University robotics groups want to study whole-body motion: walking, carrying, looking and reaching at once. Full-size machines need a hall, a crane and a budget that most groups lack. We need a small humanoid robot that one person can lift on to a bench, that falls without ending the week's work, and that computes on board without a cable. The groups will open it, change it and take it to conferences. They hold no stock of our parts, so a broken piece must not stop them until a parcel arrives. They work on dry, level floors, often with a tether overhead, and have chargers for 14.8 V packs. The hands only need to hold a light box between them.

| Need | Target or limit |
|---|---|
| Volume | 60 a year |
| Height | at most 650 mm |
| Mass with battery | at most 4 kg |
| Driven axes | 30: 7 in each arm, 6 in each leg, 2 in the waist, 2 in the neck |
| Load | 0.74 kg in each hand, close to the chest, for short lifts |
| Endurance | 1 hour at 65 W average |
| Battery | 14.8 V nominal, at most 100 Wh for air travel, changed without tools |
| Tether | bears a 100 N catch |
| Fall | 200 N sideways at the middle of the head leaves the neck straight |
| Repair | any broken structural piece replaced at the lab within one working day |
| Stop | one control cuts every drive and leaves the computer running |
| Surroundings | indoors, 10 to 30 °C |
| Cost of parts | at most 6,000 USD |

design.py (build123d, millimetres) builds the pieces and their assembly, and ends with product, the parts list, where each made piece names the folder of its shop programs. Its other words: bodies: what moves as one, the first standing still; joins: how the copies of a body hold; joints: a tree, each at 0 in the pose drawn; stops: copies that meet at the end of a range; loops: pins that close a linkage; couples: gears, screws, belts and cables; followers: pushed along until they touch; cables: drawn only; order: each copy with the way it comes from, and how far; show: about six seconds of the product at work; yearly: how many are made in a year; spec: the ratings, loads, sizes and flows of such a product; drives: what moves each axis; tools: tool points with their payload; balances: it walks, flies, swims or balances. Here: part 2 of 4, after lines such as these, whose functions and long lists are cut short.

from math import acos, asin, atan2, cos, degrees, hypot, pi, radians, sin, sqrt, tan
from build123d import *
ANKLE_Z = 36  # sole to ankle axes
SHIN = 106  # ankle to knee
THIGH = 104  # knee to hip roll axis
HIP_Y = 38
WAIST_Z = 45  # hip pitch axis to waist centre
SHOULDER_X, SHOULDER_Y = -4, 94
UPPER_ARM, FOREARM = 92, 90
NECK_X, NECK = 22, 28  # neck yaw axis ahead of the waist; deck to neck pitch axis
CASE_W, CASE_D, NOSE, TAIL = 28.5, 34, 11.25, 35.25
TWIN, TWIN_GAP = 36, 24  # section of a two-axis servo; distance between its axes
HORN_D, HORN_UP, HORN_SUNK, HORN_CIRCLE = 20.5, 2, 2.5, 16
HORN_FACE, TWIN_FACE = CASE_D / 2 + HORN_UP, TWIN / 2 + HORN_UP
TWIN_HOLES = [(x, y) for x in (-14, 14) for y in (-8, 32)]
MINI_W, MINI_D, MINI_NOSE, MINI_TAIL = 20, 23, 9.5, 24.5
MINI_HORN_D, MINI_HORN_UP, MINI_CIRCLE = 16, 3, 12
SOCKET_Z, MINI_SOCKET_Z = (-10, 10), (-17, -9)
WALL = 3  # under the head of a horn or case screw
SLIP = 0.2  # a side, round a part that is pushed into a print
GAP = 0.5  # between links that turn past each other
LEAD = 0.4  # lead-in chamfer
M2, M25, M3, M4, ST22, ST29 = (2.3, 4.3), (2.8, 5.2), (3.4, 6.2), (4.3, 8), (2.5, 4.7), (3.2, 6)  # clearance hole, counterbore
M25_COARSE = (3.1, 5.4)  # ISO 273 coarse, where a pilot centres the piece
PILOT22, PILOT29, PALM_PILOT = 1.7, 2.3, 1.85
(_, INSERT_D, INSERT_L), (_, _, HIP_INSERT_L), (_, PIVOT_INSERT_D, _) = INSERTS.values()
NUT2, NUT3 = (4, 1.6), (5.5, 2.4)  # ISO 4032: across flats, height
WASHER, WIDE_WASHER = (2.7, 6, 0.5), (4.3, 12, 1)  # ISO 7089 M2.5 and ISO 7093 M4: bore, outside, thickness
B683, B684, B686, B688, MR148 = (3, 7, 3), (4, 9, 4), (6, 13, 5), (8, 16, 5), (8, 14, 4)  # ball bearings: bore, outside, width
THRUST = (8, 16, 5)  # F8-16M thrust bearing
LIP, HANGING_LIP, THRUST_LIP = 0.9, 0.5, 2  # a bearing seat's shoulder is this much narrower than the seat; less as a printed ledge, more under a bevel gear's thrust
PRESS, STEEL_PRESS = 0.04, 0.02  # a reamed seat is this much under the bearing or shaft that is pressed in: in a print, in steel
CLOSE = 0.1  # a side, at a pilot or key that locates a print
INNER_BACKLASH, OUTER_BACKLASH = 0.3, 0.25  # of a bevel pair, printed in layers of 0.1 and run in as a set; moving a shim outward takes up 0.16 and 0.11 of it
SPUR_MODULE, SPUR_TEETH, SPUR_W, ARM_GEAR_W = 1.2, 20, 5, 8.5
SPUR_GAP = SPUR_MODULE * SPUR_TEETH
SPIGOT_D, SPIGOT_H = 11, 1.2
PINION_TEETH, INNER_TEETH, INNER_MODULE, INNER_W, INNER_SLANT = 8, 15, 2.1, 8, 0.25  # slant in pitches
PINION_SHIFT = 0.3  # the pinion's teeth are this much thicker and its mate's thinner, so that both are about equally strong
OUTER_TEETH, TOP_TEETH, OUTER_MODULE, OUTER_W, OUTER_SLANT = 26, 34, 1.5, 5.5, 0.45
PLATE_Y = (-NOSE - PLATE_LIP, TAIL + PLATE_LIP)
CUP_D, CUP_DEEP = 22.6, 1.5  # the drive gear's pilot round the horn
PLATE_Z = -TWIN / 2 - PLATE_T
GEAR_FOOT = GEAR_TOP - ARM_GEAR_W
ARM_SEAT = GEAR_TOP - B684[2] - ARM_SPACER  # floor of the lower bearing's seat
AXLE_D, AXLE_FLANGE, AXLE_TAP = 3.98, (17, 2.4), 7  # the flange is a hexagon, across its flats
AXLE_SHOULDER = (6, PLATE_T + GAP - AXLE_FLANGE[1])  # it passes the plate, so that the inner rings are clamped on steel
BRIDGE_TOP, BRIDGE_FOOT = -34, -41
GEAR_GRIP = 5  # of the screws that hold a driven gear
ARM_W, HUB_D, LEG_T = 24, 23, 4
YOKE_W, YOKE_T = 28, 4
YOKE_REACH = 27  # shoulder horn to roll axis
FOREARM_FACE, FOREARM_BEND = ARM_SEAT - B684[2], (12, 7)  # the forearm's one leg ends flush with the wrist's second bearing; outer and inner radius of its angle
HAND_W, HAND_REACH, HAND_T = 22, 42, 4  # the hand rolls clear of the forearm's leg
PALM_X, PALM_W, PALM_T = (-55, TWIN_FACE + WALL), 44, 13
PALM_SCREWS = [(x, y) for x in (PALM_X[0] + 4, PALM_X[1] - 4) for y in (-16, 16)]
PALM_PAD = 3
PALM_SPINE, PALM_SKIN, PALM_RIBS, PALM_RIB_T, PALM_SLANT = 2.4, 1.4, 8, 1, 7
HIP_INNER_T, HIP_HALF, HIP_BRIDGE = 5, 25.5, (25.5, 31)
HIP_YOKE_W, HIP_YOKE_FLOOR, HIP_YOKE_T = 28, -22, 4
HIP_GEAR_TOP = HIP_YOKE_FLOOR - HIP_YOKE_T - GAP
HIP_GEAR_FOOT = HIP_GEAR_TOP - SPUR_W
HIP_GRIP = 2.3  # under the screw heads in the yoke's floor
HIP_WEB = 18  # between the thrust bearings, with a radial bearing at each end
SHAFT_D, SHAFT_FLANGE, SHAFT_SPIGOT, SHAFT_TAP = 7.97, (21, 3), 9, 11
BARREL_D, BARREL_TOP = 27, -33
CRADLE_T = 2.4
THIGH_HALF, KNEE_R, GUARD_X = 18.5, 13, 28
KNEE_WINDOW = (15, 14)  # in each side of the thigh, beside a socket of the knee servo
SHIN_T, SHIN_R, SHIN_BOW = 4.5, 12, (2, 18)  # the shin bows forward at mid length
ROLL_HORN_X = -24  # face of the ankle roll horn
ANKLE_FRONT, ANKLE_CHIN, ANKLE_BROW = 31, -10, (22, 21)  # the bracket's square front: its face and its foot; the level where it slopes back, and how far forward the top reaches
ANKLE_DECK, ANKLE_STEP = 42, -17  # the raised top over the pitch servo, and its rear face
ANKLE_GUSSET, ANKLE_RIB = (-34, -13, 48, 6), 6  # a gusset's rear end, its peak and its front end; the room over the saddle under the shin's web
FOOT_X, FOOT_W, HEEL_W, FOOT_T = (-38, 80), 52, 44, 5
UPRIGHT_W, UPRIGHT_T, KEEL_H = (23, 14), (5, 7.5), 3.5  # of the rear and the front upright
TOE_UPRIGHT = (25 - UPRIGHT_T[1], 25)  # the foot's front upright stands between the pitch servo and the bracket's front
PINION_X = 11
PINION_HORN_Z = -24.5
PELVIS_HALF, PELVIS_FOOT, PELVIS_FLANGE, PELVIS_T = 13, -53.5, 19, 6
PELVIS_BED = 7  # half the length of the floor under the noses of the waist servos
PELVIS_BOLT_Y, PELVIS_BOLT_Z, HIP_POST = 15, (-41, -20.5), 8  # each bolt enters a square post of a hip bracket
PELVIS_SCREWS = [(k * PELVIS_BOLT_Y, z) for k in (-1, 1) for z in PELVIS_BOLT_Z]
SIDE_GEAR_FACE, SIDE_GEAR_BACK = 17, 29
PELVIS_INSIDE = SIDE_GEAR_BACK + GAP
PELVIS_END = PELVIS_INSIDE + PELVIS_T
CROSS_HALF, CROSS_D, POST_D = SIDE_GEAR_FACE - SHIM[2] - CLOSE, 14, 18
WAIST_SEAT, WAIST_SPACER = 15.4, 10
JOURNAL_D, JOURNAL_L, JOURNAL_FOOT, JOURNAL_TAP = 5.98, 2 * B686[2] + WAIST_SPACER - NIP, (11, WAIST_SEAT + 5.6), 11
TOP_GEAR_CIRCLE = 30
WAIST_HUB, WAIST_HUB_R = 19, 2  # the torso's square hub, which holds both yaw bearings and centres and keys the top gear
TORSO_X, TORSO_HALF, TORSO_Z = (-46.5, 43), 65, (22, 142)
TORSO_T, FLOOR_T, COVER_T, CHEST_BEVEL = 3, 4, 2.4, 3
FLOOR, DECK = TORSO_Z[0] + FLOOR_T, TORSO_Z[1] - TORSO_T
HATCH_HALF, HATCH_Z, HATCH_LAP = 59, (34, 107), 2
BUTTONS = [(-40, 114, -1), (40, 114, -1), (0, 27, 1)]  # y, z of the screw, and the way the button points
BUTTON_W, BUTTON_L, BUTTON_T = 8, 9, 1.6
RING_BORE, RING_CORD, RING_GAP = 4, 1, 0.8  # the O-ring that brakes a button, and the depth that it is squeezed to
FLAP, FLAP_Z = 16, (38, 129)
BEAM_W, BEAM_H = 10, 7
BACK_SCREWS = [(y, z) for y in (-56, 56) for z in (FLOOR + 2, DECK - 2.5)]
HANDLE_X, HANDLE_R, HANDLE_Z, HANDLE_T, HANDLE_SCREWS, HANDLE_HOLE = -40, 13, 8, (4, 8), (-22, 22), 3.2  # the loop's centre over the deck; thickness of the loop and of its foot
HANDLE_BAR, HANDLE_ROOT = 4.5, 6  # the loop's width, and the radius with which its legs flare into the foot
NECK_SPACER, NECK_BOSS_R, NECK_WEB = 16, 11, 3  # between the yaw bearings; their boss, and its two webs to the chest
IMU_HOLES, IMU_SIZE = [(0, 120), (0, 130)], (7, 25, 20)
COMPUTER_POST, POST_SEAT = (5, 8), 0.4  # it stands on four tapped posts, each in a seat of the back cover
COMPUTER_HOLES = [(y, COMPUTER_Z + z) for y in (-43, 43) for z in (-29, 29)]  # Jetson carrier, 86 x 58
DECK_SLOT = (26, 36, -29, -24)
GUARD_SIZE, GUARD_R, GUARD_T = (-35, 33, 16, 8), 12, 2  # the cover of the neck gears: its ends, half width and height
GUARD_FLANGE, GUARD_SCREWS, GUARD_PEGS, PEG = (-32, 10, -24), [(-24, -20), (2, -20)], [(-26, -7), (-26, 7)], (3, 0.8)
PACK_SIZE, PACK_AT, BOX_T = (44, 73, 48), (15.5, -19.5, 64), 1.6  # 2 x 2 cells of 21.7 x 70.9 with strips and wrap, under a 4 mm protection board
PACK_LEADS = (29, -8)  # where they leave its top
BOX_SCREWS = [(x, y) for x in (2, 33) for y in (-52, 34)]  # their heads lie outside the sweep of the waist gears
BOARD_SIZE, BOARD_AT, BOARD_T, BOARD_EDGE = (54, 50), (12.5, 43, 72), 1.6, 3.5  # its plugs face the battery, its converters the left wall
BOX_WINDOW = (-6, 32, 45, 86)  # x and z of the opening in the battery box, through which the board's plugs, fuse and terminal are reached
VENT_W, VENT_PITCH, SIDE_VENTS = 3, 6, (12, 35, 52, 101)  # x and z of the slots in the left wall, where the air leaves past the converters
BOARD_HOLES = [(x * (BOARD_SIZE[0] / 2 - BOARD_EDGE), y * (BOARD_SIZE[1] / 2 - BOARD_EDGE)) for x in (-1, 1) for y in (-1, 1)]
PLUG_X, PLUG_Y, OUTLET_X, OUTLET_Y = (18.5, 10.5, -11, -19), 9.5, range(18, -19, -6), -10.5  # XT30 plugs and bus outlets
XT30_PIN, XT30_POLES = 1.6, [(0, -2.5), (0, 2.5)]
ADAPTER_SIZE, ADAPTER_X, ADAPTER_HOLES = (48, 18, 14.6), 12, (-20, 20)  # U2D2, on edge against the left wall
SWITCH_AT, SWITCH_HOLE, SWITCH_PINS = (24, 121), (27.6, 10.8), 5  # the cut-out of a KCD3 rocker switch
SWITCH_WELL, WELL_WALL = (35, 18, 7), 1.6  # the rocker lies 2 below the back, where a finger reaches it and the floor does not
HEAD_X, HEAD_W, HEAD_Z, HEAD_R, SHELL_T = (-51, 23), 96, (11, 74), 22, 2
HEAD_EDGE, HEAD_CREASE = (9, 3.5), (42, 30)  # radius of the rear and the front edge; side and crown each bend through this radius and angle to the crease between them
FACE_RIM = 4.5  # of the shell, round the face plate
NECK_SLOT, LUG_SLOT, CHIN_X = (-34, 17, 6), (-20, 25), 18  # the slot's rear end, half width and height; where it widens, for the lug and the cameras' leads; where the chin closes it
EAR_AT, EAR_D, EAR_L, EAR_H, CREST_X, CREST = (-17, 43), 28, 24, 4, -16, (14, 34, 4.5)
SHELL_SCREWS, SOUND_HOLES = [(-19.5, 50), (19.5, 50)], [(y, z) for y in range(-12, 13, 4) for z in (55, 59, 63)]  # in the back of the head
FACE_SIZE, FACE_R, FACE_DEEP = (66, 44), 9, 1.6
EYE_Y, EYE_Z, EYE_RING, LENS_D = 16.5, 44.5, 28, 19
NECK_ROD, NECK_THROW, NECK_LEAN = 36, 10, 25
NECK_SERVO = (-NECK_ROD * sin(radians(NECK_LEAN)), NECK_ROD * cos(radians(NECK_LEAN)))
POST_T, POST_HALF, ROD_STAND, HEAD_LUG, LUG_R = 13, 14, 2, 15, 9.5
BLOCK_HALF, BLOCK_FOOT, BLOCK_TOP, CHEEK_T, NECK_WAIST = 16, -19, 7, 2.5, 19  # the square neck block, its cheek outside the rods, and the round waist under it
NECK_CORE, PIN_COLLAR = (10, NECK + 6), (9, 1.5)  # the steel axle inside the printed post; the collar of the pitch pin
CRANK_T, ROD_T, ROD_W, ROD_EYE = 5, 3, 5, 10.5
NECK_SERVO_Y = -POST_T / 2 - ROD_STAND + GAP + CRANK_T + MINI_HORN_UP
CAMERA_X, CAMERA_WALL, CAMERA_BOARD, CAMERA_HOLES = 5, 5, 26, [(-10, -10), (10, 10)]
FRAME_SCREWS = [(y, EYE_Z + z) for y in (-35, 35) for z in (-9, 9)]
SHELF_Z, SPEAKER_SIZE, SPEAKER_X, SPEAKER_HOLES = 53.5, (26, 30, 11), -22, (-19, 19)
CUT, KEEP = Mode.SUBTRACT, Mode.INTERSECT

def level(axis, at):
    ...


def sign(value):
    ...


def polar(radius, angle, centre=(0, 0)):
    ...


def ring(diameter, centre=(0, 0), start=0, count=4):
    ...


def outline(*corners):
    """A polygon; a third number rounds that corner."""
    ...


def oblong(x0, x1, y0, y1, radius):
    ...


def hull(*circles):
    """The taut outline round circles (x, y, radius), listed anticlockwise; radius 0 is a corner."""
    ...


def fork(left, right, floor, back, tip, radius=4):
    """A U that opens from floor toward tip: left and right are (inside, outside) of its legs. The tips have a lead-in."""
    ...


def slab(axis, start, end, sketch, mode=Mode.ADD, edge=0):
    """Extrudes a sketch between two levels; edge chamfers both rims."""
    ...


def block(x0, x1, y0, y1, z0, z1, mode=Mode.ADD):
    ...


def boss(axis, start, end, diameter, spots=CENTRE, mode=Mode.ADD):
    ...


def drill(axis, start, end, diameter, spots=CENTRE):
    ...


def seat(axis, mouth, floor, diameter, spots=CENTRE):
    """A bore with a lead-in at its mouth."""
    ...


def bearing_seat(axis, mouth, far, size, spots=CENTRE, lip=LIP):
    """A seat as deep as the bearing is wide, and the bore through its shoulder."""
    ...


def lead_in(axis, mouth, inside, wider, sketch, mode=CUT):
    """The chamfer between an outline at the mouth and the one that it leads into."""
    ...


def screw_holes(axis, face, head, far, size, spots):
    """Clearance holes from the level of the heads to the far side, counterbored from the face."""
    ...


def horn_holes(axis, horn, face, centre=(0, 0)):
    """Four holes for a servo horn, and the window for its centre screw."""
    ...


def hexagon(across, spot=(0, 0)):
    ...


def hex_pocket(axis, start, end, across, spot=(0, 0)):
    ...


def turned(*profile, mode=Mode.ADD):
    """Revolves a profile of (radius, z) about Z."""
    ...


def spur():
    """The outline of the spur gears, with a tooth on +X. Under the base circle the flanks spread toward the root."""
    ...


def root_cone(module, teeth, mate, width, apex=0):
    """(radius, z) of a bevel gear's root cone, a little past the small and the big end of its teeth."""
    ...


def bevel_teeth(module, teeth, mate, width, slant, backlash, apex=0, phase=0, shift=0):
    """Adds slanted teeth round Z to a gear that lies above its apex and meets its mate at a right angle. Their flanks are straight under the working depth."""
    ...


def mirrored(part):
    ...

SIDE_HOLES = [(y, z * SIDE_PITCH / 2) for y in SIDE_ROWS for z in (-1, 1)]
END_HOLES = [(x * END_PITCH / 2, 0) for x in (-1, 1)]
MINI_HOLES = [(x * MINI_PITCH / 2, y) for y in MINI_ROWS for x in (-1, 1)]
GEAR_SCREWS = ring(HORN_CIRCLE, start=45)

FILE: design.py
def make_side_gear():
    """Two rings of teeth, and a bearing in each face; the origin is the waist centre."""
    inner = root_cone(INNER_MODULE, INNER_TEETH, PINION_TEETH, INNER_W, PINION_X)
    outer = root_cone(OUTER_MODULE, OUTER_TEETH, TOP_TEETH, OUTER_W)
    with BuildPart() as gear:
        turned((0, inner[0][1]), *inner, *outer, (outer[1][0], SIDE_GEAR_BACK), (0, SIDE_GEAR_BACK))
        bevel_teeth(INNER_MODULE, INNER_TEETH, PINION_TEETH, INNER_W, INNER_SLANT, INNER_BACKLASH, PINION_X, shift=-PINION_SHIFT)
        bevel_teeth(OUTER_MODULE, OUTER_TEETH, TOP_TEETH, OUTER_W, OUTER_SLANT, OUTER_BACKLASH, phase=180 / OUTER_TEETH)
        seat("Z", inner[0][1], SIDE_GEAR_FACE + B686[2], B686[1] - PRESS)
        bearing_seat("Z", SIDE_GEAR_BACK, 0, B686, lip=THRUST_LIP)
    return gear.part


TOP_GEAR_SCREWS = ring(TOP_GEAR_CIRCLE, start=45)
TOP_GEAR_HEADS, TOP_GEAR_NUTS = TORSO_Z[0] - 4, TORSO_Z[0] + 5


def waist_hub(more=0):
    """A square on its corner, which prints without support on the torso."""
    reach, r = (WAIST_HUB / 2 + more) * sqrt(2), WAIST_HUB_R + more
    return outline((reach, 0, r), (0, reach, r), (-reach, 0, r), (0, -reach, r))


def make_top_gear():
    """A ring on the torso's hub: it takes the drive, and none of the bearings' load."""
    small, big = root_cone(OUTER_MODULE, TOP_TEETH, OUTER_TEETH, OUTER_W)
    back = TORSO_Z[0]
    with BuildPart() as gear:
        turned((0, small[1]), small, big, (big[0], back), (0, back))
        bevel_teeth(OUTER_MODULE, TOP_TEETH, OUTER_TEETH, OUTER_W, -OUTER_SLANT, OUTER_BACKLASH)
        slab("Z", WAIST_SEAT, back, waist_hub(CLOSE), CUT)
        lead_in("Z", back, back - LEAD, waist_hub(CLOSE + LEAD), waist_hub(CLOSE))
        screw_holes("Z", WAIST_SEAT, TOP_GEAR_HEADS, back, M3, TOP_GEAR_SCREWS)
    return gear.part


def make_neck_crank():
    pins = ring(2 * NECK_THROW, count=2)
    with BuildPart() as disc:
        boss("Z", 0, CRANK_T, 2 * NECK_THROW + INSERT_D + 5)
        chamfer(disc.edges().filter_by(GeomType.CIRCLE), LEAD)
        screw_holes("Z", CRANK_T, WALL, 0, M2, ring(MINI_CIRCLE, start=45))
        seat("Z", CRANK_T, CRANK_T + GAP - INSERT_L, INSERT_D, pins)
        drill("Z", 0, CRANK_T, 3.2, pins)
        drill("Z", 0, CRANK_T, 5)
    return disc.part


def make_neck_rod():
    eyes = [(0, 0), (NECK_ROD, 0)]
    with BuildPart() as link:
        with BuildSketch() as shape:
            with Locations(*eyes):
                Circle(ROD_EYE / 2)
            with Locations((NECK_ROD / 2, 0)):
                Rectangle(NECK_ROD, ROD_W)
            fillet([v for v in shape.vertices() if abs(abs(v.Y) - ROD_W / 2) < 0.01], 6)
        extrude(amount=ROD_T)
        seat("Z", ROD_T, 0, B683[1] - PRESS, eyes)
    return link.part


# ======== Arms. The right arm is the left one, turned about Z.

def make_gear_plate():
    """Under a twin servo, round whose ends its lips locate it. It holds the hexagon of an arm axle."""
    top = -TWIN / 2
    floor = top - AXLE_FLANGE[1]
    with BuildPart() as plate:
        slab("Z", top, PLATE_Z, oblong(top, -top, *PLATE_Y, 3), edge=LEAD)
        for case, end in zip((-NOSE - CLOSE / 2, TAIL + CLOSE / 2), PLATE_Y):
            slab("X", -10, 10, outline((case, top - 1), (end, top - 1), (end, top + 2), (case + LEAD * sign(end), top + 2), (case, top + 2 - LEAD)))
        seat("Z", top, PLATE_Z, CUP_D + 2 * LEAD, [(0, TWIN_GAP)])
        hex_pocket("Z", top, floor, AXLE_FLANGE[0] + SLIP)
        lead_in("Z", top, top - LEAD, hexagon(AXLE_FLANGE[0] + SLIP + 2 * LEAD), hexagon(AXLE_FLANGE[0] + SLIP))
        drill("Z", top, PLATE_Z, AXLE_SHOULDER[0] + CLOSE)
        screw_holes("Z", PLATE_Z, top - WALL, top, M25, TWIN_HOLES)
    return plate.part


def make_shoulder_yoke():
    outside, half, tip = TWIN_FACE + WALL, YOKE_W / 2, 12
    with BuildPart() as yoke:
        slab("Z", -half, half, fork((-TWIN_FACE, -outside), (TWIN_FACE, outside), YOKE_T - YOKE_REACH, -YOKE_REACH, tip, 2), edge=LEAD)
        slab("X", -outside, outside, outline((-YOKE_REACH - 1, -half), (tip, -half, 10), (tip, half, 10), (-YOKE_REACH - 1, half)), KEEP)
        horn_holes("Y", -YOKE_REACH, YOKE_T - YOKE_REACH)
        for side in (-1, 1):
            horn_holes("X", side * TWIN_FACE, side * outside)
    return yoke.part


def round_end(width, centre):
    """The side of an arm fork, from its hub down to the axis at its end."""
    return hull((-width / 2, GEAR_FOOT, 0), (0, centre, width / 2), (width / 2, GEAR_FOOT, 0))


def yaw_hub():
    """The hub of an upper arm or forearm, which takes the driven gear and the lower bearing of its axle."""
    boss("Z", GEAR_FOOT, BRIDGE_TOP - 1, HUB_D)
    seat("Z", GEAR_FOOT, GEAR_FOOT - SPIGOT_H - SLIP, SPIGOT_D + SLIP)
    seat("Z", BRIDGE_FOOT, ARM_SEAT - B684[2], B684[1] + 2 * LEAD)
    bearing_seat("Z", ARM_SEAT - B684[2], GEAR_FOOT, B684)
    screw_holes("Z", BRIDGE_FOOT, GEAR_FOOT - GEAR_GRIP, GEAR_FOOT, ST22, GEAR_SCREWS)


def make_upper_arm():
    outside, half = TWIN_FACE + LEG_T, ARM_W / 2
    with BuildPart() as arm:
        slab("Y", -half, half, fork((-TWIN_FACE, -outside), (TWIN_FACE, outside), BRIDGE_FOOT, BRIDGE_TOP, -UPPER_ARM - half, 6), edge=LEAD)
        slab("X", -outside, outside, round_end(ARM_W, -UPPER_ARM), KEEP)
        yaw_hub()
        for side in (-1, 1):
            horn_holes("X", side * TWIN_FACE, side * outside, (0, -UPPER_ARM))
    return arm.part


def make_forearm():
    """An angle. Its one leg lies on the inner side of the wrist servo, and carries the wrist's fixed gear and the bearings of its axle."""
    half, wrist, (outer, inner) = ARM_W / 2, [(0, -FOREARM)], FOREARM_BEND
    with BuildPart() as arm:
        slab("X", -half, half, outline((half, BRIDGE_TOP), (FOREARM_FACE, BRIDGE_TOP, outer), (FOREARM_FACE, -FOREARM - half), (GEAR_FOOT, -FOREARM - half),
                                       (GEAR_FOOT, BRIDGE_FOOT, inner), (half, BRIDGE_FOOT)), edge=LEAD)
        slab("Y", FOREARM_FACE, half, round_end(ARM_W, -FOREARM), KEEP)
        slab("Z", BRIDGE_TOP, -FOREARM - half, hull((half, FOREARM_FACE, 0), (0, 0, half), (-half, FOREARM_FACE, 0)), KEEP)
        yaw_hub()
        seat("Y", GEAR_FOOT, GEAR_FOOT - SPIGOT_H - SLIP, SPIGOT_D + SLIP, wrist)
        bearing_seat("Y", FOREARM_FACE, GEAR_FOOT, B684, wrist)
        screw_holes("Y", FOREARM_FACE, GEAR_FOOT - GEAR_GRIP, GEAR_FOOT, ST22, ring(HORN_CIRCLE, wrist[0], 45))
    return arm.part


def make_hand():
    outside, half, foot = TWIN_FACE + WALL, HAND_W / 2, -HAND_REACH - HAND_T
    with BuildPart() as hand:
        slab("Y", -half, half, fork((-TWIN_FACE, -outside), (TWIN_FACE, outside), -HAND_REACH, foot, half, 4), edge=LEAD)
        slab("X", -outside, outside, hull((half, foot, 0), (0, 0, half), (-half, foot, 0)), KEEP)
        slab("Y", -PALM_W / 2, PALM_W / 2, outline((PALM_X[0], foot), (PALM_X[1], foot), (PALM_X[1], -HAND_REACH), (PALM_X[0], -HAND_REACH, 1.5)))
        drill("Z", -HAND_REACH, foot, ST22[0], PALM_SCREWS)
        for side in (-1, 1):
            horn_holes("X", side * TWIN_FACE, side * outside)
    return hand.part


def make_palm():
    """A stiff skin on slanted ribs, which backs the soft pad. Its back is z = 0."""
    end, face = 7, PALM_PAD - PALM_T
    pitch = (PALM_X[1] - PALM_X[0] - 2 * end - PALM_SLANT + 2) / PALM_RIBS
    with BuildPart() as palm:
        slab("Y", -PALM_W / 2, PALM_W / 2, outline((PALM_X[0], 0), (PALM_X[0], face), (PALM_X[1], face), (PALM_X[1], 0)), edge=LEAD)
        for i in range(PALM_RIBS):
            a = PALM_X[0] + end + i * pitch
            b = a + pitch - PALM_RIB_T * hypot(1, PALM_SLANT / (face + PALM_SKIN + PALM_SPINE))
            slab("Y", -PALM_W / 2, PALM_W / 2, outline((a, -PALM_SPINE, 0.8), (a + PALM_SLANT, face + PALM_SKIN, 0.8), (b + PALM_SLANT, face + PALM_SKIN, 0.8), (b, -PALM_SPINE, 0.8)), CUT)
        drill("Z", 0, -6.5, PALM_PILOT, PALM_SCREWS)
    return palm.part


PAD_SIZE, PAD_R = (PALM_X[1] - PALM_X[0] - 1, PALM_W - 1), 2


def make_palm_pad():
    """Sponge rubber, bonded to the palm: it gives under the load, and grips it."""
    with BuildPart() as pad:
        with BuildSketch():
            RectangleRounded(*PAD_SIZE, PAD_R)
        extrude(amount=PALM_PAD)
    return pad.part


# ======== Legs: the left one; the bracket and thigh of the right one are mirrored.

TONGUE = (PELVIS_BOLT_Z[0] + HIP_POST / 2 + CLOSE, PINION_HORN_Z)  # the levels of the pelvis's wall between the posts


def make_left_hip_bracket():
    """Round the hip servo. The bridge lies at the rear, so that the leg can swing high in front. At each end two posts grip the pelvis's wall between them."""
    inner, outer, (under, top), reach = -TWIN_FACE - HIP_INNER_T, TWIN_FACE + LEG_T, HIP_BRIDGE, PELVIS_INSIDE - CLOSE
    tip, root = MINI_W / 2 + 2 * SLIP - HIP_Y, PELVIS_FLANGE - HIP_Y
    bolts = [(PELVIS_BOLT_Y - HIP_Y, z + WAIST_Z) for z in PELVIS_BOLT_Z]
    low, high = TONGUE[0] + WAIST_Z - CLOSE, TONGUE[1] + WAIST_Z + CLOSE
    with BuildPart() as bracket:
        slab("Y", TWIN_FACE, outer, hull((0, 0, 12), (HIP_HALF - 2, top - 6, 2), (HIP_HALF - 2, top - 2, 2), (-HIP_HALF, top, 0), (-HIP_HALF, under - 2, 0)))
        slab("Y", inner, -TWIN_FACE, hull((0, 0, 12), (reach, 0, 0), (reach, top, 0), (-reach, top, 0), (-reach, 0, 0)))
        slab("Y", inner, outer, outline((-HIP_HALF, under), (-11.5, under), (-6, top), (-HIP_HALF, top)))
        for side in (-1, 1):
            for grip, far in ((low, 0), (high, top)):
                lead = LEAD * sign(far - grip)
                slab("X", side * (reach - HIP_POST), side * reach, outline((tip, grip + lead), (tip + LEAD, grip), (root, grip), (root, far), (tip, far)))
            slab("Z", 0, top, outline((side * reach, tip), (side * reach, tip + 1), (side * (reach - LEAD), tip)), CUT)
        slab("X", -reach, reach, outline((inner + 3, top), (tip, top), (tip, top - 3 - inner + tip)), CUT)  # clears the side gears
        slab("X", -HIP_HALF, HIP_HALF, outline((outer, top), (outer - 2, top), (outer, top - 2)), CUT)
        horn_holes("Y", TWIN_FACE, outer)
        horn_holes("Y", -TWIN_FACE, inner)
        for side in (-1, 1):
            slab("X", -HIP_HALF, HIP_HALF, outline((side * TWIN_FACE, -10.5), (side * TWIN_FACE, -12.5), (side * (TWIN_FACE + 0.7), -12.5)), CUT)
            seat("X", side * reach, side * (reach - HIP_INSERT_L), INSERT_D, bolts)
            drill("X", side * reach, side * (reach - HIP_INSERT_L - 1), 3.2, bolts)
    return bracket.part


def make_right_hip_bracket():
    return mirrored(make_left_hip_bracket())


def make_hip_yoke():
    outside, half, foot, tip = TWIN_FACE + WALL, HIP_YOKE_W / 2, HIP_YOKE_FLOOR - HIP_YOKE_T, 11.5
    with BuildPart() as yoke:
        slab("Y", -half, half, fork((-TWIN_FACE, -outside), (TWIN_FACE, outside), HIP_YOKE_FLOOR, foot, tip, 3), edge=LEAD)
        slab("X", -outside, outside, outline((-half, foot - 1), (half, foot - 1), (half, tip, 4), (-half, tip, 4)), KEEP)
        boss("Z", foot, HIP_GEAR_TOP, HORN_D + 1)
        seat("Z", HIP_GEAR_TOP, HIP_YOKE_FLOOR, THRUST[0] + CLOSE)
        screw_holes("Z", HIP_YOKE_FLOOR, HIP_GEAR_TOP + HIP_GRIP, HIP_GEAR_TOP, M25_COARSE, GEAR_SCREWS)
        for side in (-1, 1):
            horn_holes("X", side * TWIN_FACE, side * outside)
    return yoke.part


YAW_SERVO_Z = HIP_GEAR_FOOT - MINI_HORN_UP
YAW_SERVO_FOOT = YAW_SERVO_Z - MINI_D
YAW_SERVO_SCREWS = [(x - SPUR_GAP, y) for x, y in (MINI_HOLES[0], *MINI_HOLES[2:])]
KNEE_SCREWS = [(z, y - THIGH) for y, z in SIDE_HOLES]
FLANGE_FOOT = HIP_GEAR_FOOT - SHAFT_FLANGE[1]
WEB_TOP = FLANGE_FOOT - THRUST[2]
WEB_FOOT = WEB_TOP - HIP_WEB
RADIAL_SEATS = (WEB_TOP - GAP - MR148[2], WEB_FOOT + GAP + MR148[2])


def make_left_thigh():
    """The hip's barrel and the cradle of the yaw servo, on a saddle that takes the knee servo from below."""
    half, floor, tail = CASE_W / 2, YAW_SERVO_FOOT - WALL, TAIL - THIGH
    pocket = (-SPUR_GAP - MINI_W / 2 - CLOSE, MINI_W / 2 + CLOSE - SPUR_GAP, -MINI_NOSE - CLOSE, MINI_TAIL + CLOSE)
    rear, back, top = pocket[0] - CRADLE_T, -half - WALL, YAW_SERVO_FOOT + 6
    with BuildPart() as thigh:
        slab("Y", -THIGH_HALF, THIGH_HALF, outline((-half, top), (16.5, top, 3), (GUARD_X + 1, 8 - THIGH, 6), (half + WALL, -THIGH - NOSE, 2), (half + GAP, -THIGH - NOSE), (half, 1.5 - THIGH - NOSE),
                                                   (half, tail), (-half, tail), (-half, -THIGH), (-half - GAP, -1.5 - THIGH), (back, -1.5 - THIGH, 1), (back, 14 - THIGH, 6),
                                                   (rear + 2, tail - 6, 8), (rear + 2, YAW_SERVO_FOOT), (-half, YAW_SERVO_FOOT)), edge=0.6)
        boss("Z", BARREL_TOP, floor, BARREL_D)
        # the cradle of the hip yaw servo, with a window for its plugs
        slab("Z", YAW_SERVO_Z, floor, oblong(rear, -4, pocket[2] - CRADLE_T, pocket[3] + CRADLE_T, 2))
        block(-BARREL_D / 2, 0, 0, BARREL_D / 2, YAW_SERVO_Z, floor)
        block(*pocket, BARREL_TOP, YAW_SERVO_FOOT, CUT)
        slab("Y", pocket[3], pocket[3] + 3, oblong(-SPUR_GAP - 6.5, 6.5 - SPUR_GAP, YAW_SERVO_FOOT + 2, YAW_SERVO_Z - 4.5, 1), CUT)
        screw_holes("Z", tail - 16, floor, YAW_SERVO_FOOT, M2, YAW_SERVO_SCREWS)
        x, y = YAW_SERVO_SCREWS[0]
        block(rear, x, y - M2[1] / 2, y + M2[1] / 2, tail - 16, floor, CUT)  # the driver's way to the rear screw is open to the back
        # the hip shaft's flange, its thrust bearings and its radial bearings
        seat("Z", BARREL_TOP, FLANGE_FOOT - GAP, SHAFT_FLANGE[0] + 2 * GAP)
        for mouth, web, shoulder in zip((FLANGE_FOOT - GAP, floor), (WEB_TOP, WEB_FOOT), RADIAL_SEATS):
            seat("Z", mouth, web, THRUST[1] + SLIP)
            drill("Z", web, shoulder, MR148[1] - PRESS)
        drill("Z", WEB_TOP, WEB_FOOT, MR148[1] - LIP)
        # the room for the knee servo's leads, open to the rear; a window beside each of its plugs; its screws
        slab("X", rear, half - 4, oblong(-13.5, 13.5, tail - 1, floor, 1), CUT)
        for side in (-1, 1):
            slab("Y", side * 12.5, side * (pocket[3] + CRADLE_T), oblong(-KNEE_WINDOW[0] / 2, KNEE_WINDOW[0] / 2, tail - 2, tail + KNEE_WINDOW[1], 2), CUT)
        screw_holes("X", GUARD_X, half + WALL, half, M25, KNEE_SCREWS[2:])
        screw_holes("X", rear, back, -half, M25, KNEE_SCREWS)
    return thigh.part


def make_right_thigh():
    return mirrored(make_left_thigh())


SHIN_OUT = HORN_FACE + SHIN_T


def make_shin():
    """Two side plates on the horns and idlers of knee and ankle, and a web, which is sloped to clear the thigh and the ankle servos."""
    rear, front = SHIN_BOW
    reach = sqrt(2) * (TAIL + WALL + ANKLE_RIB + 1) - SHIN  # of the ankle bracket, with the toes down
    with BuildSketch() as plate:
        add(outline((-10, 0), (-10, -14, 20), (rear, -38, 20), (rear, 48 - SHIN, 20), (-SHIN_R, 14 - SHIN, 20), (-SHIN_R, -SHIN - SHIN_R, SHIN_R - GAP), (SHIN_R, -SHIN - SHIN_R, SHIN_R - GAP),
                    (SHIN_R, 8 - SHIN, 20), (front, 40 - SHIN, 20), (front, -28, 20), (11, 0)))
        Circle(KNEE_R)
    with BuildPart() as shin:
        for side in (-1, 1):
            slab("Y", side * HORN_FACE, side * SHIN_OUT, plate.sketch, edge=0.6)
        slab("Y", -HORN_FACE - 1, HORN_FACE + 1, outline((front - 4, -29), (front - 4, -38, 3), (rear + 1, -42, 1), (rear + 1, reach - rear - 1, 1), (front - 3, reach - front + 3), (front - 1, reach - front + 3), (front - 1, -29)))
        for side in (-1, 1):
            for axis in ((0, 0), (0, -SHIN)):
                horn_holes("Y", side * HORN_FACE, side * SHIN_OUT, axis)
    return shin.part


ROLL_SERVO_X = ROLL_HORN_X - HORN_FACE
ANKLE_CHEEK_SCREWS = [(ROLL_SERVO_X + z, y) for y, z in SIDE_HOLES]
ANKLE_FRONT_SCREWS = [(z, y) for y, z in SIDE_HOLES[2:]]


def make_ankle_bracket():
    """A saddle over the roll servo, a raised and gusseted top over the pitch servo, and a square front that holds the foot's bearing."""
    half, top, rear, wall = CASE_W / 2, TAIL + WALL, ROLL_SERVO_X - CASE_D / 2, TOE_UPRIGHT[1] + GAP
    wide, roof, (heel, peak, high, toe) = half + WALL, UPRIGHT_W[0] / 2 + 1, ANKLE_GUSSET
    with BuildPart() as bracket:
        slab("Y", -wide, wide, outline((rear, TAIL), (half, TAIL), (half, roof), (wall, roof), (wall, ANKLE_CHIN + GAP), (wall + GAP, ANKLE_CHIN), (ANKLE_FRONT, ANKLE_CHIN, 1), (ANKLE_FRONT, ANKLE_BROW[0]),
                                       (ANKLE_BROW[1], ANKLE_DECK), (ANKLE_STEP, ANKLE_DECK), (ANKLE_STEP, top), (rear, top)))
        for side in (-1, 1):
            slab("Y", side * half, side * wide, outline((rear, TAIL), (rear, -1, 3), (ROLL_HORN_X - 4, -1, 3), (ROLL_HORN_X - 1, roof, 2), (-half - 1, roof + 6, 3), (-half - 1, TAIL)))
            drill("Y", side * half, side * wide, M25[0], ANKLE_CHEEK_SCREWS)
            slab("Y", side * half, side * wide, outline((heel, top), (toe, top), (toe, ANKLE_DECK), (peak, high, 2)))
        bearing_seat("X", wall, ANKLE_FRONT, B684)
        screw_holes("X", ANKLE_FRONT, half + WALL, half, M25, ANKLE_FRONT_SCREWS)
        screw_holes("Z", ANKLE_DECK, top, TAIL, M25, END_HOLES)
        for z in SOCKET_Z:
            slab("Z", TAIL, ANKLE_DECK, oblong(-5.5, 5.5, z - 3, z + 3, 1), CUT)
            slab("Z", TAIL, top, oblong(ROLL_SERVO_X + z - 3, ROLL_SERVO_X + z + 3, -5.5, 5.5, 1), CUT)
    return bracket.part


def make_foot():
    """The origin is the ankle."""
    top, keel = FOOT_T - ANKLE_Z, UPRIGHT_W[0] / 2 - 1
    rear, front = (ROLL_HORN_X, ROLL_HORN_X + UPRIGHT_T[0]), TOE_UPRIGHT
    with BuildPart() as foot:
        slab("Z", -ANKLE_Z, top, hull((FOOT_X[0] + HEEL_W / 2, 0, HEEL_W / 2), (FOOT_X[1] - FOOT_W / 2, 0, FOOT_W / 2)), edge=1)
        for faces, width in zip((rear, front), UPRIGHT_W):
            slab("X", *faces, hull((width / 2, top - 2, 0), (0, 0, width / 2), (-width / 2, top - 2, 0)), edge=LEAD)
        slab("Y", -keel, keel, outline((rear[0] - 5, top), (front[1] + 8, top), (front[1] + 1, top + KEEL_H), (rear[0] + 1, top + KEEL_H)))
        horn_holes("X", *rear)
        seat("X", *front[::-1], PIVOT_INSERT_D)  # its insert stands proud by the running gap, so that the bearing's inner ring is clamped on brass
    return foot.part


# ======== Pelvis and waist: the origin is the waist centre.

WAIST_SERVO_Z = PINION_HORN_Z - MINI_HORN_UP
WAIST_SERVO_SCREWS = {k: [(k * (PINION_X + y), x) for x, y in MINI_HOLES] for k in (1, -1)}
WAIST_SERVO_FOOT = WAIST_SERVO_Z - MINI_D

def make_pelvis():
    """A cage for the two waist servos, which slide in from the ends against a rib, and are screwed down on its floor. The hip brackets sit between the uprights' flanges."""
    half, inside, way, reach = PELVIS_HALF, MINI_W / 2 + SLIP, MINI_HORN_D / 2 + LEAD, PELVIS_END + 1.5
    shoulder, roof = PELVIS_BOLT_Z[1] + HIP_POST / 2, WAIST_SERVO_Z + 2 * SLIP
    window = lambda more: outline((-inside - more, WAIST_SERVO_FOOT), (inside + more, WAIST_SERVO_FOOT), (inside + more, roof + more), (-inside - more, roof + more))
    with BuildPart() as pelvis:
        block(-PELVIS_INSIDE, PELVIS_INSIDE, -half, half, TONGUE[0], PINION_HORN_Z)
        block(HIP_POST + GAP - PELVIS_INSIDE, PELVIS_INSIDE - HIP_POST - GAP, -half, half, -WAIST_Z - 1, PINION_HORN_Z)
        slab("Y", -half, half, outline((-2 * PELVIS_BED, -WAIST_Z - 1), (-PELVIS_BED, PELVIS_FOOT), (PELVIS_BED, PELVIS_FOOT), (2 * PELVIS_BED, -WAIST_Z - 1)))
        for side in (-1, 1):
            slab("X", side * PELVIS_INSIDE, side * PELVIS_END, outline((-half, PELVIS_FOOT), (half, PELVIS_FOOT), (PELVIS_FLANGE, PELVIS_FOOT + 6), (PELVIS_FLANGE, shoulder, 2), (half, shoulder + 6, 2),
                                                                       (half, half, half - GAP), (-half, half, half - GAP), (-half, shoulder + 6, 2), (-PELVIS_FLANGE, shoulder, 2), (-PELVIS_FLANGE, PELVIS_FOOT + 6)))
            block(side * PELVIS_END, side * reach, -half, half, PELVIS_FOOT, WAIST_SERVO_FOOT)
            bearing_seat("X", side * PELVIS_END, side * PELVIS_INSIDE, B686)
            drill("X", side * PELVIS_END, side * PELVIS_INSIDE, M3[0], PELVIS_SCREWS)
            slab("Z", WAIST_SERVO_Z, PINION_HORN_Z + GAP, hull((side * PINION_X, 0, way), (side * reach, 0, way)), CUT)
            drill("Z", PELVIS_FOOT, WAIST_SERVO_FOOT, M2[0], WAIST_SERVO_SCREWS[side])
            slab("X", side * (PINION_X - MINI_NOSE), side * reach, window(0), CUT)
            lead_in("X", side * PELVIS_END, side * (PELVIS_END - GAP), window(GAP), window(0))
            slab("Y", -half, half, outline((side * reach, WAIST_SERVO_FOOT), (side * (reach - GAP), WAIST_SERVO_FOOT), (side * reach, WAIST_SERVO_FOOT - GAP)), CUT)
    return pelvis.part


def make_waist_cross():
    """Pressed on the steel post and the roll axle, which pins the post. Its noses stop the side gears' inner bearings."""
    top = WAIST_SEAT - 1
    with BuildPart() as cross:
        boss("X", 2 - CROSS_HALF, CROSS_HALF - 2, CROSS_D)
        boss("X", -CROSS_HALF, CROSS_HALF, 9)
        turned((0, 1), (CROSS_D / 2 - 0.7, 1), (POST_D / 2, 3.7), (POST_D / 2, top), (0, top))
        for side in (-1, 1):
            seat("X", side * CROSS_HALF, 0, JOURNAL_D - PRESS)
        seat("Z", top, -CROSS_D / 2, JOURNAL_FOOT[0] - PRESS)
    return cross.part


# ======== Torso: the origin is the waist centre.

SHOULDER_SERVO_Y = SHOULDER_Y - YOKE_REACH - HORN_FACE
SHOULDER_SCREWS = {k: [(SHOULDER_X + y, k * SHOULDER_SERVO_Y + z) for y, z in SIDE_HOLES] for k in (-1, 1)}
NECK_DRIVE_X = NECK_X - SPUR_GAP
NECK_SERVO_SCREWS = [(NECK_DRIVE_X + x, y) for x, y in MINI_HOLES[2:]]
NECK_SEAT = TORSO_Z[1] - B688[2]  # floor of the upper bearing's seat
NECK_BOSS = NECK_SEAT - NECK_SPACER - B688[2]
WAIST_BOSS = WAIST_SEAT + 2 * B686[2] + WAIST_SPACER
ADAPTER_Z = FLOOR + ADAPTER_SIZE[1] / 2
ADAPTER_SCREWS = [(ADAPTER_X + x, ADAPTER_Z) for x in ADAPTER_HOLES]
HANDLE_NUT = DECK - BEAM_H + 1.6  # floor of the slots for the handle's nuts
FLOOR_WAYS, DECK_WAYS = [(-19, -32), (-19, 32)], [(-23, -52), (-23, 52), (-20, 23)]  # cable holes


def make_torso():
    (rear, front), (foot, top), half = TORSO_X, TORSO_Z, TORSO_HALF
    inside, chest = half - TORSO_T, front - TORSO_T
    with BuildPart() as torso:
        block(rear, front, -half, half, foot, top)
        chamfer(torso.edges().filter_by(lambda edge: edge.center().X > rear + 1), 1.5)
        block(rear, chest, -inside, inside, FLOOR, DECK, CUT)
        slab("X", chest, front, oblong(-HATCH_HALF, HATCH_HALF, *HATCH_Z, 2), CUT)
        for z in range(*SIDE_VENTS[2:], VENT_PITCH):
            slab("Y", inside, half, hull(*[(x, z, VENT_W / 2) for x in SIDE_VENTS[:2]]), CUT)
        # beams for the back cover and the handle
        slab("Y", -inside, inside, outline((rear, FLOOR), (rear + BEAM_W + 3, FLOOR), (rear + BEAM_W - 3, FLOOR + BEAM_H - 1), (rear, FLOOR + BEAM_H - 1)))
        slab("Y", -inside, inside, outline((rear, DECK), (rear, DECK - BEAM_H), (rear + BEAM_W, DECK - BEAM_H), (rear + BEAM_W + BEAM_H, DECK)))
        drill("X", rear, rear + 8, PILOT29, BACK_SCREWS)
        drill("Z", top, DECK - BEAM_H, HANDLE_HOLE, [(HANDLE_X, y) for y in HANDLE_SCREWS])
        for y in HANDLE_SCREWS:
            block(rear, HANDLE_X + 3.3, y - NUT3[0] / 2 - CLOSE, y + NUT3[0] / 2 + CLOSE, HANDLE_NUT, HANDLE_NUT + NUT3[1] + SLIP, CUT)
        slab("Z", DECK, top, oblong(*DECK_SLOT, 0.5), CUT)
        # a rib under the deck for the screws of the gear cover, and the holes for its pegs
        (x0, y), (x1, _) = GUARD_SCREWS
        slab("Y", y - 3, y + 3, outline((x0 - 3, DECK), (x0 - 3, DECK - 3), (x1 + 3, DECK - 3), (x1 + 7, DECK)))
        drill("Z", top, DECK - 3, PILOT22, GUARD_SCREWS)
        seat("Z", top, DECK, PEG[0] + 3 * SLIP, GUARD_PEGS)
        for k in (-1, 1):
            slab("Z", foot, top, outline((front, k * half), (front - CHEST_BEVEL, k * half), (front, k * (half - CHEST_BEVEL))), CUT)
            block(rear, rear + FLAP, k * inside, k * half, *FLAP_Z, CUT)
            block(SHOULDER_X - NOSE - SLIP, SHOULDER_X + TAIL + SLIP, k * inside, k * half, DECK - CASE_W - SLIP, DECK, CUT)
            drill("Z", DECK, top, M25[0], SHOULDER_SCREWS[k])
        # neck bearings and neck servo
        niche, web = (chest - IMU_SIZE[0] - GAP, IMU_SIZE[1] / 2 + GAP), IMU_SIZE[1] / 2 + GAP + NECK_WEB
        slab("Z", NECK_BOSS, DECK, hull((NECK_X, 0, NECK_BOSS_R), (NECK_X + 6, -web, 0), (chest, -web, 0), (chest, web, 0), (NECK_X + 6, web, 0)))
        for side, thick in ((-1, 2), (1, 12)):  # ribs that locate the servo; the front one runs into the boss
            flank = NECK_DRIVE_X + side * (MINI_W / 2 + CLOSE)
            slab("Y", -MINI_NOSE, MINI_NOSE, outline((flank, DECK), (flank, DECK - 3.5), (flank + side * GAP, DECK - 4), (flank + side * thick, DECK - 4), (flank + side * thick, DECK)))
        block(niche[0], chest, -niche[1], niche[1], NECK_BOSS, DECK, CUT)  # for the inertial sensor
        seat("Z", top, NECK_SEAT, B688[1] - PRESS, [(NECK_X, 0)])
        bearing_seat("Z", NECK_BOSS, top, B688, [(NECK_X, 0)])
        drill("Z", DECK, top, MINI_HORN_D + 2 * LEAD, [(NECK_DRIVE_X, 0)])
        drill("Z", top, top - GAP, SPUR_GAP + 3, [(NECK_DRIVE_X, 0)])
        drill("Z", DECK, top, M2[0], NECK_SERVO_SCREWS)
        # the hub for both waist bearings and the top gear
        pad, rim = TOP_GEAR_NUTS + NUT3[1] + 1, TOP_GEAR_CIRCLE / 2 + 5
        turned((0, FLOOR), (rim + pad - FLOOR, FLOOR), (rim, pad), (WAIST_HUB / 2 + 1.5, pad), (WAIST_HUB / 2, WAIST_BOSS), (0, WAIST_BOSS))
        slab("Z", WAIST_SEAT + LEAD, foot, waist_hub())
        lead_in("Z", WAIST_SEAT, WAIST_SEAT + LEAD, waist_hub(-LEAD), waist_hub(), Mode.ADD)
        seat("Z", WAIST_SEAT, WAIST_SEAT + B686[2], B686[1] - PRESS)
        bearing_seat("Z", WAIST_BOSS, WAIST_SEAT, B686)
        drill("Z", foot, pad, M3[0], TOP_GEAR_SCREWS)
        for spot in TOP_GEAR_SCREWS:
            hex_pocket("Z", pad, TOP_GEAR_NUTS, NUT3[0] + SLIP, spot)
        drill("Z", foot, pad, 6, [(NECK_X, 0)])
        # chest
        boss("X", chest, chest - 3, 6, [button[:2] for button in BUTTONS])
        drill("X", front, chest - 3, PILOT22, [button[:2] for button in BUTTONS])
        drill("X", front, chest, M25[0], IMU_HOLES)
        drill("Y", half, inside, M2[0], ADAPTER_SCREWS)
        # floor
        drill("Z", foot, FLOOR, ST29[0], BOX_SCREWS)
        for faces, diameter, spots in (((foot, FLOOR), 12, FLOOR_WAYS), ((DECK, top), 11, DECK_WAYS)):
            seat("Z", *faces, diameter, spots)
            seat("Z", *faces[::-1], diameter, spots)
    return torso.part


def make_chest_cover():
    front, (low, high), inset = TORSO_X[1], HATCH_Z, HATCH_HALF - SLIP
    pack = (PACK_AT[0] + PACK_SIZE[0] / 2 + GAP, PACK_AT[1], PACK_AT[2])
    with BuildPart() as cover:
        slab("X", front, front + COVER_T, oblong(-HATCH_HALF - HATCH_LAP, HATCH_HALF + HATCH_LAP, low - HATCH_LAP, high + HATCH_LAP, 1.5), edge=LEAD)
        slab("X", front, front - TORSO_T, oblong(-inset, inset, low + SLIP, high - SLIP, 2))
        block(front, front - TORSO_T, 12 - inset, inset - 12, low, high, CUT)  # a locating rim at each end
        slab("X", front, front - TORSO_T, oblong(2 - inset, inset - 2, low + 2, high - 2, 1), CUT)
        for k in (-1, 1):  # a notch for a fingernail under each edge
            block(front, front + 1, k * (HATCH_HALF + GAP), k * (HATCH_HALF + HATCH_LAP), low + 4, low + 20, CUT)
        for y in (-20, 20):  # ribs that keep the battery in its box
            block(front, pack[0], pack[1] + y - 1, pack[1] + y + 1, pack[2] - 12, pack[2] + 12)
    return cover.part


def make_turn_button():
    """Its foot stands on the chest, its nose (+Y) laps the cover. It turns on a bush, under an O-ring."""
    top = COVER_T + BUTTON_T
    with BuildPart() as button:
        slab("Z", COVER_T, top, hull((0, 0, BUTTON_W / 2), (0, BUTTON_L, BUTTON_W / 2)))
        boss("Z", 0, COVER_T, BUTTON_W)
        drill("Z", 0, top, RING_BORE + 2 * SLIP)
        drill("Z", top - RING_GAP, top, WASHER[1] + 2 * SLIP)
    return button.part


BACK_OPENINGS = [(50, 60.5, 33, 53), (50, 60.5, 104, 122)]  # y and z of the cable ways, which pass the plugs
SWITCH_X = TORSO_X[0] - COVER_T + SWITCH_WELL[2]  # floor of the stop switch's well


def make_back_cover():
    """It carries the computer on its outside, whose warmth PETG bears, and the stop switch in a well above it."""
    rear, (foot, top), half = TORSO_X[0], TORSO_Z, TORSO_HALF
    back = rear - COVER_T
    with BuildPart() as cover:
        slab("X", rear, back, oblong(-half, half, foot, top, 2.5))
        chamfer(cover.faces().sort_by(Axis.X)[0].edges(), 1)
        for k in (-1, 1):
            block(rear, rear + FLAP - SLIP, k * (half - TORSO_T), k * half, FLAP_Z[0] + SLIP, FLAP_Z[1] - SLIP)
            slab("Y", k * 33, k * 36, outline((rear, FLAP_Z[0]), (rear + 5, FLAP_Z[0] + 5), (rear + 5, 103), (rear, 108)))  # ribs beside the computer's posts
        drill("X", rear, back, ST29[0], BACK_SCREWS)
        drill("X", rear, back, M25[0], COMPUTER_HOLES)
        drill("X", back, back + POST_SEAT, COMPUTER_POST[0] + 2 * SLIP, COMPUTER_HOLES)
        for opening in BACK_OPENINGS:
            slab("X", rear, back, oblong(*opening, 3), CUT)
        for z in range(45, 105, VENT_PITCH):  # vents behind the computer, which let air in to the converters
            slab("X", rear, back, hull((-26, z, VENT_W / 2), (26, z, VENT_W / 2)), CUT)
        (y, z), (wide, high), (long, broad, _) = SWITCH_AT, SWITCH_HOLE, SWITCH_WELL
        well = lambda more: oblong(y - long / 2 - more, y + long / 2 + more, z - broad / 2 - more, z + broad / 2 + more, 2 + more)
        slab("X", rear, SWITCH_X + COVER_T, well(WELL_WALL))
        slab("X", back, SWITCH_X, well(0), CUT)
        block(SWITCH_X, SWITCH_X + COVER_T, y - wide / 2, y + wide / 2, z - high / 2, z + high / 2, CUT)
    return cover.part


def make_handle():
    """A slim loop for hook or tether, whose legs flare into a flat foot. Its rear face is flush with the foot's."""
    span, (thin, thick) = HANDLE_SCREWS[1], HANDLE_T
    reach, root = span + 4, WALL - GAP
    with BuildPart() as handle:
        with BuildSketch(level("X", -thick / 2)) as loop:
            with Locations((0, HANDLE_Z)):
                Circle(HANDLE_R)
                Circle(HANDLE_R - HANDLE_BAR, mode=CUT)
            Polygon((-span, -HANDLE_R), (span, -HANDLE_R), (span, root), (-span, root), align=None)
            fillet([loop.vertices().sort_by_distance((side * HANDLE_R, root, 0))[0] for side in (-1, 1)], HANDLE_ROOT)
        extrude(amount=thin)
        chamfer(handle.faces().filter_by(Axis.X).edges(), 0.8)
        block(-thick, thick, -reach, reach, -HANDLE_R, 0, CUT)
        slab("X", -thick / 2, thick / 2, oblong(-reach, reach, 0, WALL, 1))
        drill("Z", 0, WALL, HANDLE_HOLE, [(0, y) for y in HANDLE_SCREWS])
    return handle.part


def make_gear_cover():
    """A flat raised plate over the neck's yaw gears. It slides on from the rear, under the neck block, and drops on to its pegs."""
    (rear, front, half, high), top = GUARD_SIZE, TORSO_Z[1]
    room = SPUR_GAP / 2 + SPUR_MODULE + 0.8
    with BuildPart() as cover:
        slab("Z", top, top + high, outline((rear, -half, GUARD_R), (front, -half), (front, half), (rear, half, GUARD_R)))
        chamfer(cover.faces().sort_by(Axis.Z)[-1].edges(), 0.6)
        slab("Z", top, top + WALL, outline((GUARD_FLANGE[0], GUARD_FLANGE[2], 6), (GUARD_FLANGE[1], GUARD_FLANGE[2], 4), (GUARD_FLANGE[1], 0), (GUARD_FLANGE[0], 0)))
        slab("Z", top, top + high - GUARD_T, hull((NECK_DRIVE_X, 0, room), (front + room, 0, room)), CUT)
        slab("Z", top, top + high, hull((NECK_X, 0, NECK_WAIST / 2 + GAP), (front + room, 0, NECK_WAIST / 2 + GAP)), CUT)
        drill("Z", top, top + WALL, ST22[0], GUARD_SCREWS)
        boss("Z", top, top - PEG[1], PEG[0], GUARD_PEGS)
    return cover.part


BOARD_SCREWS = [(BOARD_AT[0] + x, BOARD_AT[2] + z) for x, z in BOARD_HOLES]


def make_battery_box():
    """Open to the front, on four feet; its left wall carries the power board on four posts, and has a window to its plugs."""
    x0, x1, y0, y1, z0, z1 = [c + side * (s / 2 + 2 * SLIP) for c, s in zip(PACK_AT, PACK_SIZE) for side in (-1, 1)]
    left, low, high = BOARD_AT[0] - BOARD_SIZE[0] / 2, BOARD_AT[2] - BOARD_SIZE[1] / 2, BOARD_AT[2] + BOARD_SIZE[1] / 2
    wall, face = y1 + BOX_T, BOARD_AT[1] - BOARD_T
    with BuildPart() as box:
        block(x0 - BOX_T, x1, y0 - BOX_T, wall, z0 - BOX_T, z1 + BOX_T)
        slab("Y", wall - 3, wall, oblong(left, left + BOARD_SIZE[0], low, high, 3))
        block(*BOX_WINDOW[:2], wall - 3, wall, z1 + BOX_T, high, CUT)  # the leads pass between the upper posts
        for x, y in BOX_SCREWS:
            block(x - 4, x + 4, y - 3.5, y + 3.5, FLOOR, z0 + 3)
            block(x - 4, x + 4, y, y1, z0 - BOX_T, z0 + 3)
        block(x0, x1 + 3, y0, y1, z0, z1, CUT)
        drill("Z", FLOOR, FLOOR + 7, PILOT29, BOX_SCREWS)
        slab("Y", y1, wall, oblong(*BOX_WINDOW, 3), CUT)
        boss("Y", wall, face, 6, BOARD_SCREWS)
        drill("Y", face, face - 9, PILOT22, BOARD_SCREWS)
        slab("Z", z1, z1 + BOX_T, oblong(PACK_LEADS[0] - 6, x1 + 3, PACK_LEADS[1] - 4, PACK_LEADS[1] + 6, 2), CUT)  # the pack's leads slide out through this
    return box.part


def make_power_board():
    wide, high = BOARD_SIZE
    with BuildPart() as board:
        slab("Z", 0, BOARD_T, oblong(-wide / 2, wide / 2, -high / 2, high / 2, 2))
        drill("Z", 0, BOARD_T, 2.7, BOARD_HOLES)
        drill("Z", 0, BOARD_T, XT30_PIN + SLIP, [(x + PLUG_X[number], y + PLUG_Y) for number in (0, 3) for x, y in XT30_POLES])
    return board.part


# ======== Neck and head: the origin is on the neck pitch axis.

NECK_PINS = ring(2 * NECK_THROW, count=2)
NECK_ROD_Y = POST_T / 2 + ROD_STAND
POST_FOOT = GAP - NECK


def make_neck_post():
    """A square block on a spur gear, pressed on the steel neck axle. The rods swing in a slot behind its right cheek; its left side is stepped for the head's lug."""
    half, top, cheek = POST_T / 2, POST_FOOT + SPUR_W, CHEEK_T - BLOCK_HALF
    with BuildPart() as post:
        slab("Z", POST_FOOT, top, spur())
        boss("Z", top, BLOCK_FOOT, NECK_WAIST)
        slab("Y", -BLOCK_HALF, BLOCK_HALF, outline((-POST_HALF, BLOCK_FOOT), (POST_HALF, BLOCK_FOOT), (POST_HALF, BLOCK_TOP, 3), (-POST_HALF, BLOCK_TOP, 3)), edge=0.8)
        block(-POST_HALF, POST_HALF, half, BLOCK_HALF, -LUG_R - 1, BLOCK_TOP, CUT)
        block(-POST_HALF, POST_HALF, -half, cheek, -ROD_EYE / 2 - 1, BLOCK_TOP, CUT)
        slab("Y", -half, half, hull((-LUG_R, 0, 0), (LUG_R, 0, 0), (0, 1, LUG_R - 1)))
        boss("Y", -half, GAP - NECK_ROD_Y, INSERT_D + 3, NECK_PINS)
        seat("Y", GAP - NECK_ROD_Y, INSERT_L - NECK_ROD_Y, INSERT_D, NECK_PINS)
        for x, z in NECK_PINS:  # the driver's ways to the rod pins
            slab("Y", cheek, -BLOCK_HALF, hull((x, z, M3[1] / 2), (x + POST_HALF * sign(x), z, M3[1] / 2)), CUT)
        seat("Z", POST_FOOT, NECK_CORE[1] - NECK, NECK_CORE[0] - PRESS)
        seat("Y", half, -half, JOURNAL_D - PRESS)
    return post.part


NECK_SERVO_BACK = NECK_SERVO_Y + MINI_D
LUG_Y = POST_T / 2 + PIN_COLLAR[1]
HEAD_SERVO_SCREWS = [(NECK_SERVO[0] - y, NECK_SERVO[1] + x) for x, y in MINI_HOLES]
CAMERA_SCREWS = [(k * EYE_Y + y, EYE_Z + z) for k in (-1, 1) for y, z in CAMERA_HOLES]
SPEAKER_SCREWS = [(SPEAKER_X, y) for y in SPEAKER_HOLES]


def make_head_frame():
    """The lug with the two pitch bearings, the camera wall, the plate of the pitch servo, the speaker's shelf and two bars for the shell."""
    lug, wall, side = LUG_Y, CAMERA_X - CAMERA_WALL, NECK_SERVO_BACK + WALL
    tail, low = NECK_SERVO[0] - MINI_TAIL - 1, NECK_SERVO[1] - MINI_W / 2 - 1.5
    with BuildPart() as frame:
        slab("X", wall, CAMERA_X, oblong(-39, 39, EYE_Z - 13.5, EYE_Z + 13.5, 3))
        slab("Y", lug, lug + HEAD_LUG, hull((0, 0, LUG_R), (CAMERA_X, low, 0), (-4, low, 0)))
        block(-4, CAMERA_X, lug, side, low, EYE_Z)
        slab("Y", NECK_SERVO_BACK, side, outline((tail, low, 2), (CAMERA_X, low), (CAMERA_X, SHELF_Z), (tail, SHELF_Z, 2)))
        slab("Z", SHELF_Z - 4.5, SHELF_Z, outline((SPEAKER_X - 10, -23, 2), (wall, -23), (wall, side), (SPEAKER_X - 10, side)))
        seat("Y", lug, lug + B686[2], B686[1] - PRESS)
        bearing_seat("Y", lug + HEAD_LUG, lug, B686, lip=HANGING_LIP)
        drill("Y", NECK_SERVO_BACK, side, M2[0], HEAD_SERVO_SCREWS)
        drill("X", CAMERA_X, CAMERA_X - 5.5, PILOT22, CAMERA_SCREWS)
        drill("X", wall, CAMERA_X, ST22[0], FRAME_SCREWS)
        block(wall, wall + 1, -NECK_ROD_Y - ROD_T - 1, 1 - NECK_ROD_Y, low, EYE_Z - 4, CUT)  # clears the front rod
        for y, z in SHELL_SCREWS:
            block(HEAD_X[0] + SHELL_T, SPEAKER_X - 6, y - 3.5, y + 3.5, z - 3.5, SHELF_Z)
        drill("X", HEAD_X[0] + SHELL_T, HEAD_X[0] + 11, PILOT22, SHELL_SCREWS)
        drill("Z", SHELF_Z, SHELF_Z - 4.5, PILOT22, SPEAKER_SCREWS)
    return frame.part


def head_section(inset):
    """Round below. Above, side and crown bend toward each other and meet in a crease."""
    radius, angle = HEAD_CREASE
    reach = radius * (1 - cos(radians(angle)) + sin(radians(angle)))
    half, foot, top, r = HEAD_W / 2, HEAD_Z[0], HEAD_Z[1], radius - inset
    side, crown, low = (half - radius, top - reach), (half - reach, top - radius), (half - HEAD_R, foot + HEAD_R)
    bend = 45 - degrees(asin((radius - reach) / sqrt(2) / r))
    with BuildSketch() as sketch:
        with BuildLine():
            Line((0, foot + inset), polar(HEAD_R - inset, -90, low))
            ThreePointArc(*[polar(HEAD_R - inset, turn, low) for turn in (-90, -45, 0)])
            Line(polar(HEAD_R - inset, 0, low), polar(r, 0, side))
            ThreePointArc(*[polar(r, turn, side) for turn in (0, bend / 2, bend)])
            ThreePointArc(*[polar(r, 90 - turn, crown) for turn in (bend, bend / 2, 0)])
            Polyline(polar(r, 90, crown), (0, top - inset), (0, foot + inset))
        make_face()
        mirror(about=Plane.YZ)
    return sketch.sketch


def head_body():
    with BuildPart() as body:
        slab("X", *HEAD_X, head_section(0))
        for end, radius in zip((0, -1), HEAD_EDGE):
            fillet(body.faces().sort_by(Axis.X)[end].edges(), radius)
    return body.part


def make_head_shell():
    """One piece with its ears and its crest, open to the front. It slides over the frame from behind, on to the rim of the face plate."""
    (rear, front), (foot, top), throat = HEAD_X, HEAD_Z, HEAD_X[1] - FACE_DEEP - SHELL_T
    with BuildPart() as ears:
        boss("X", EAR_AT[0] - EAR_L / 2, EAR_AT[0] + EAR_L / 2, EAR_D, [(k * (HEAD_W / 2 + EAR_H - EAR_D / 2), EAR_AT[1]) for k in (-1, 1)])
        fillet(ears.edges().filter_by(GeomType.CIRCLE), 8)
    with BuildPart() as crest:
        slab("Z", top - 1, top + CREST[2], oblong(CREST_X - CREST[0] / 2, CREST_X + CREST[0] / 2, -CREST[1] / 2, CREST[1] / 2, 5))
        fillet(crest.faces().sort_by(Axis.Z)[-1].edges(), 3)
    with BuildPart() as room:
        slab("X", rear + SHELL_T, throat - WALL, head_section(SHELL_T))
        fillet(room.faces().sort_by(Axis.X)[0].edges(), HEAD_EDGE[0] - SHELL_T)
        lead_in("X", throat - WALL, throat, head_section(SHELL_T), head_section(FACE_RIM), Mode.ADD)
        slab("X", throat, front, head_section(FACE_RIM))
    with BuildPart() as shell:
        add([head_body(), crest.part, ears.part])
        add(room.part, mode=CUT)
        slab("Z", foot, foot + NECK_SLOT[2], oblong(NECK_SLOT[0], 0, -NECK_SLOT[1], NECK_SLOT[1], 4), CUT)
        slab("Z", foot, foot + NECK_SLOT[2], oblong(LUG_SLOT[0], front + 5, -LUG_SLOT[1], LUG_SLOT[1], 3), CUT)
        drill("X", rear, rear + SHELL_T, ST22[0], SHELL_SCREWS)
        drill("X", rear, rear + SHELL_T + 1, 2, SOUND_HOLES)
    return shell.part
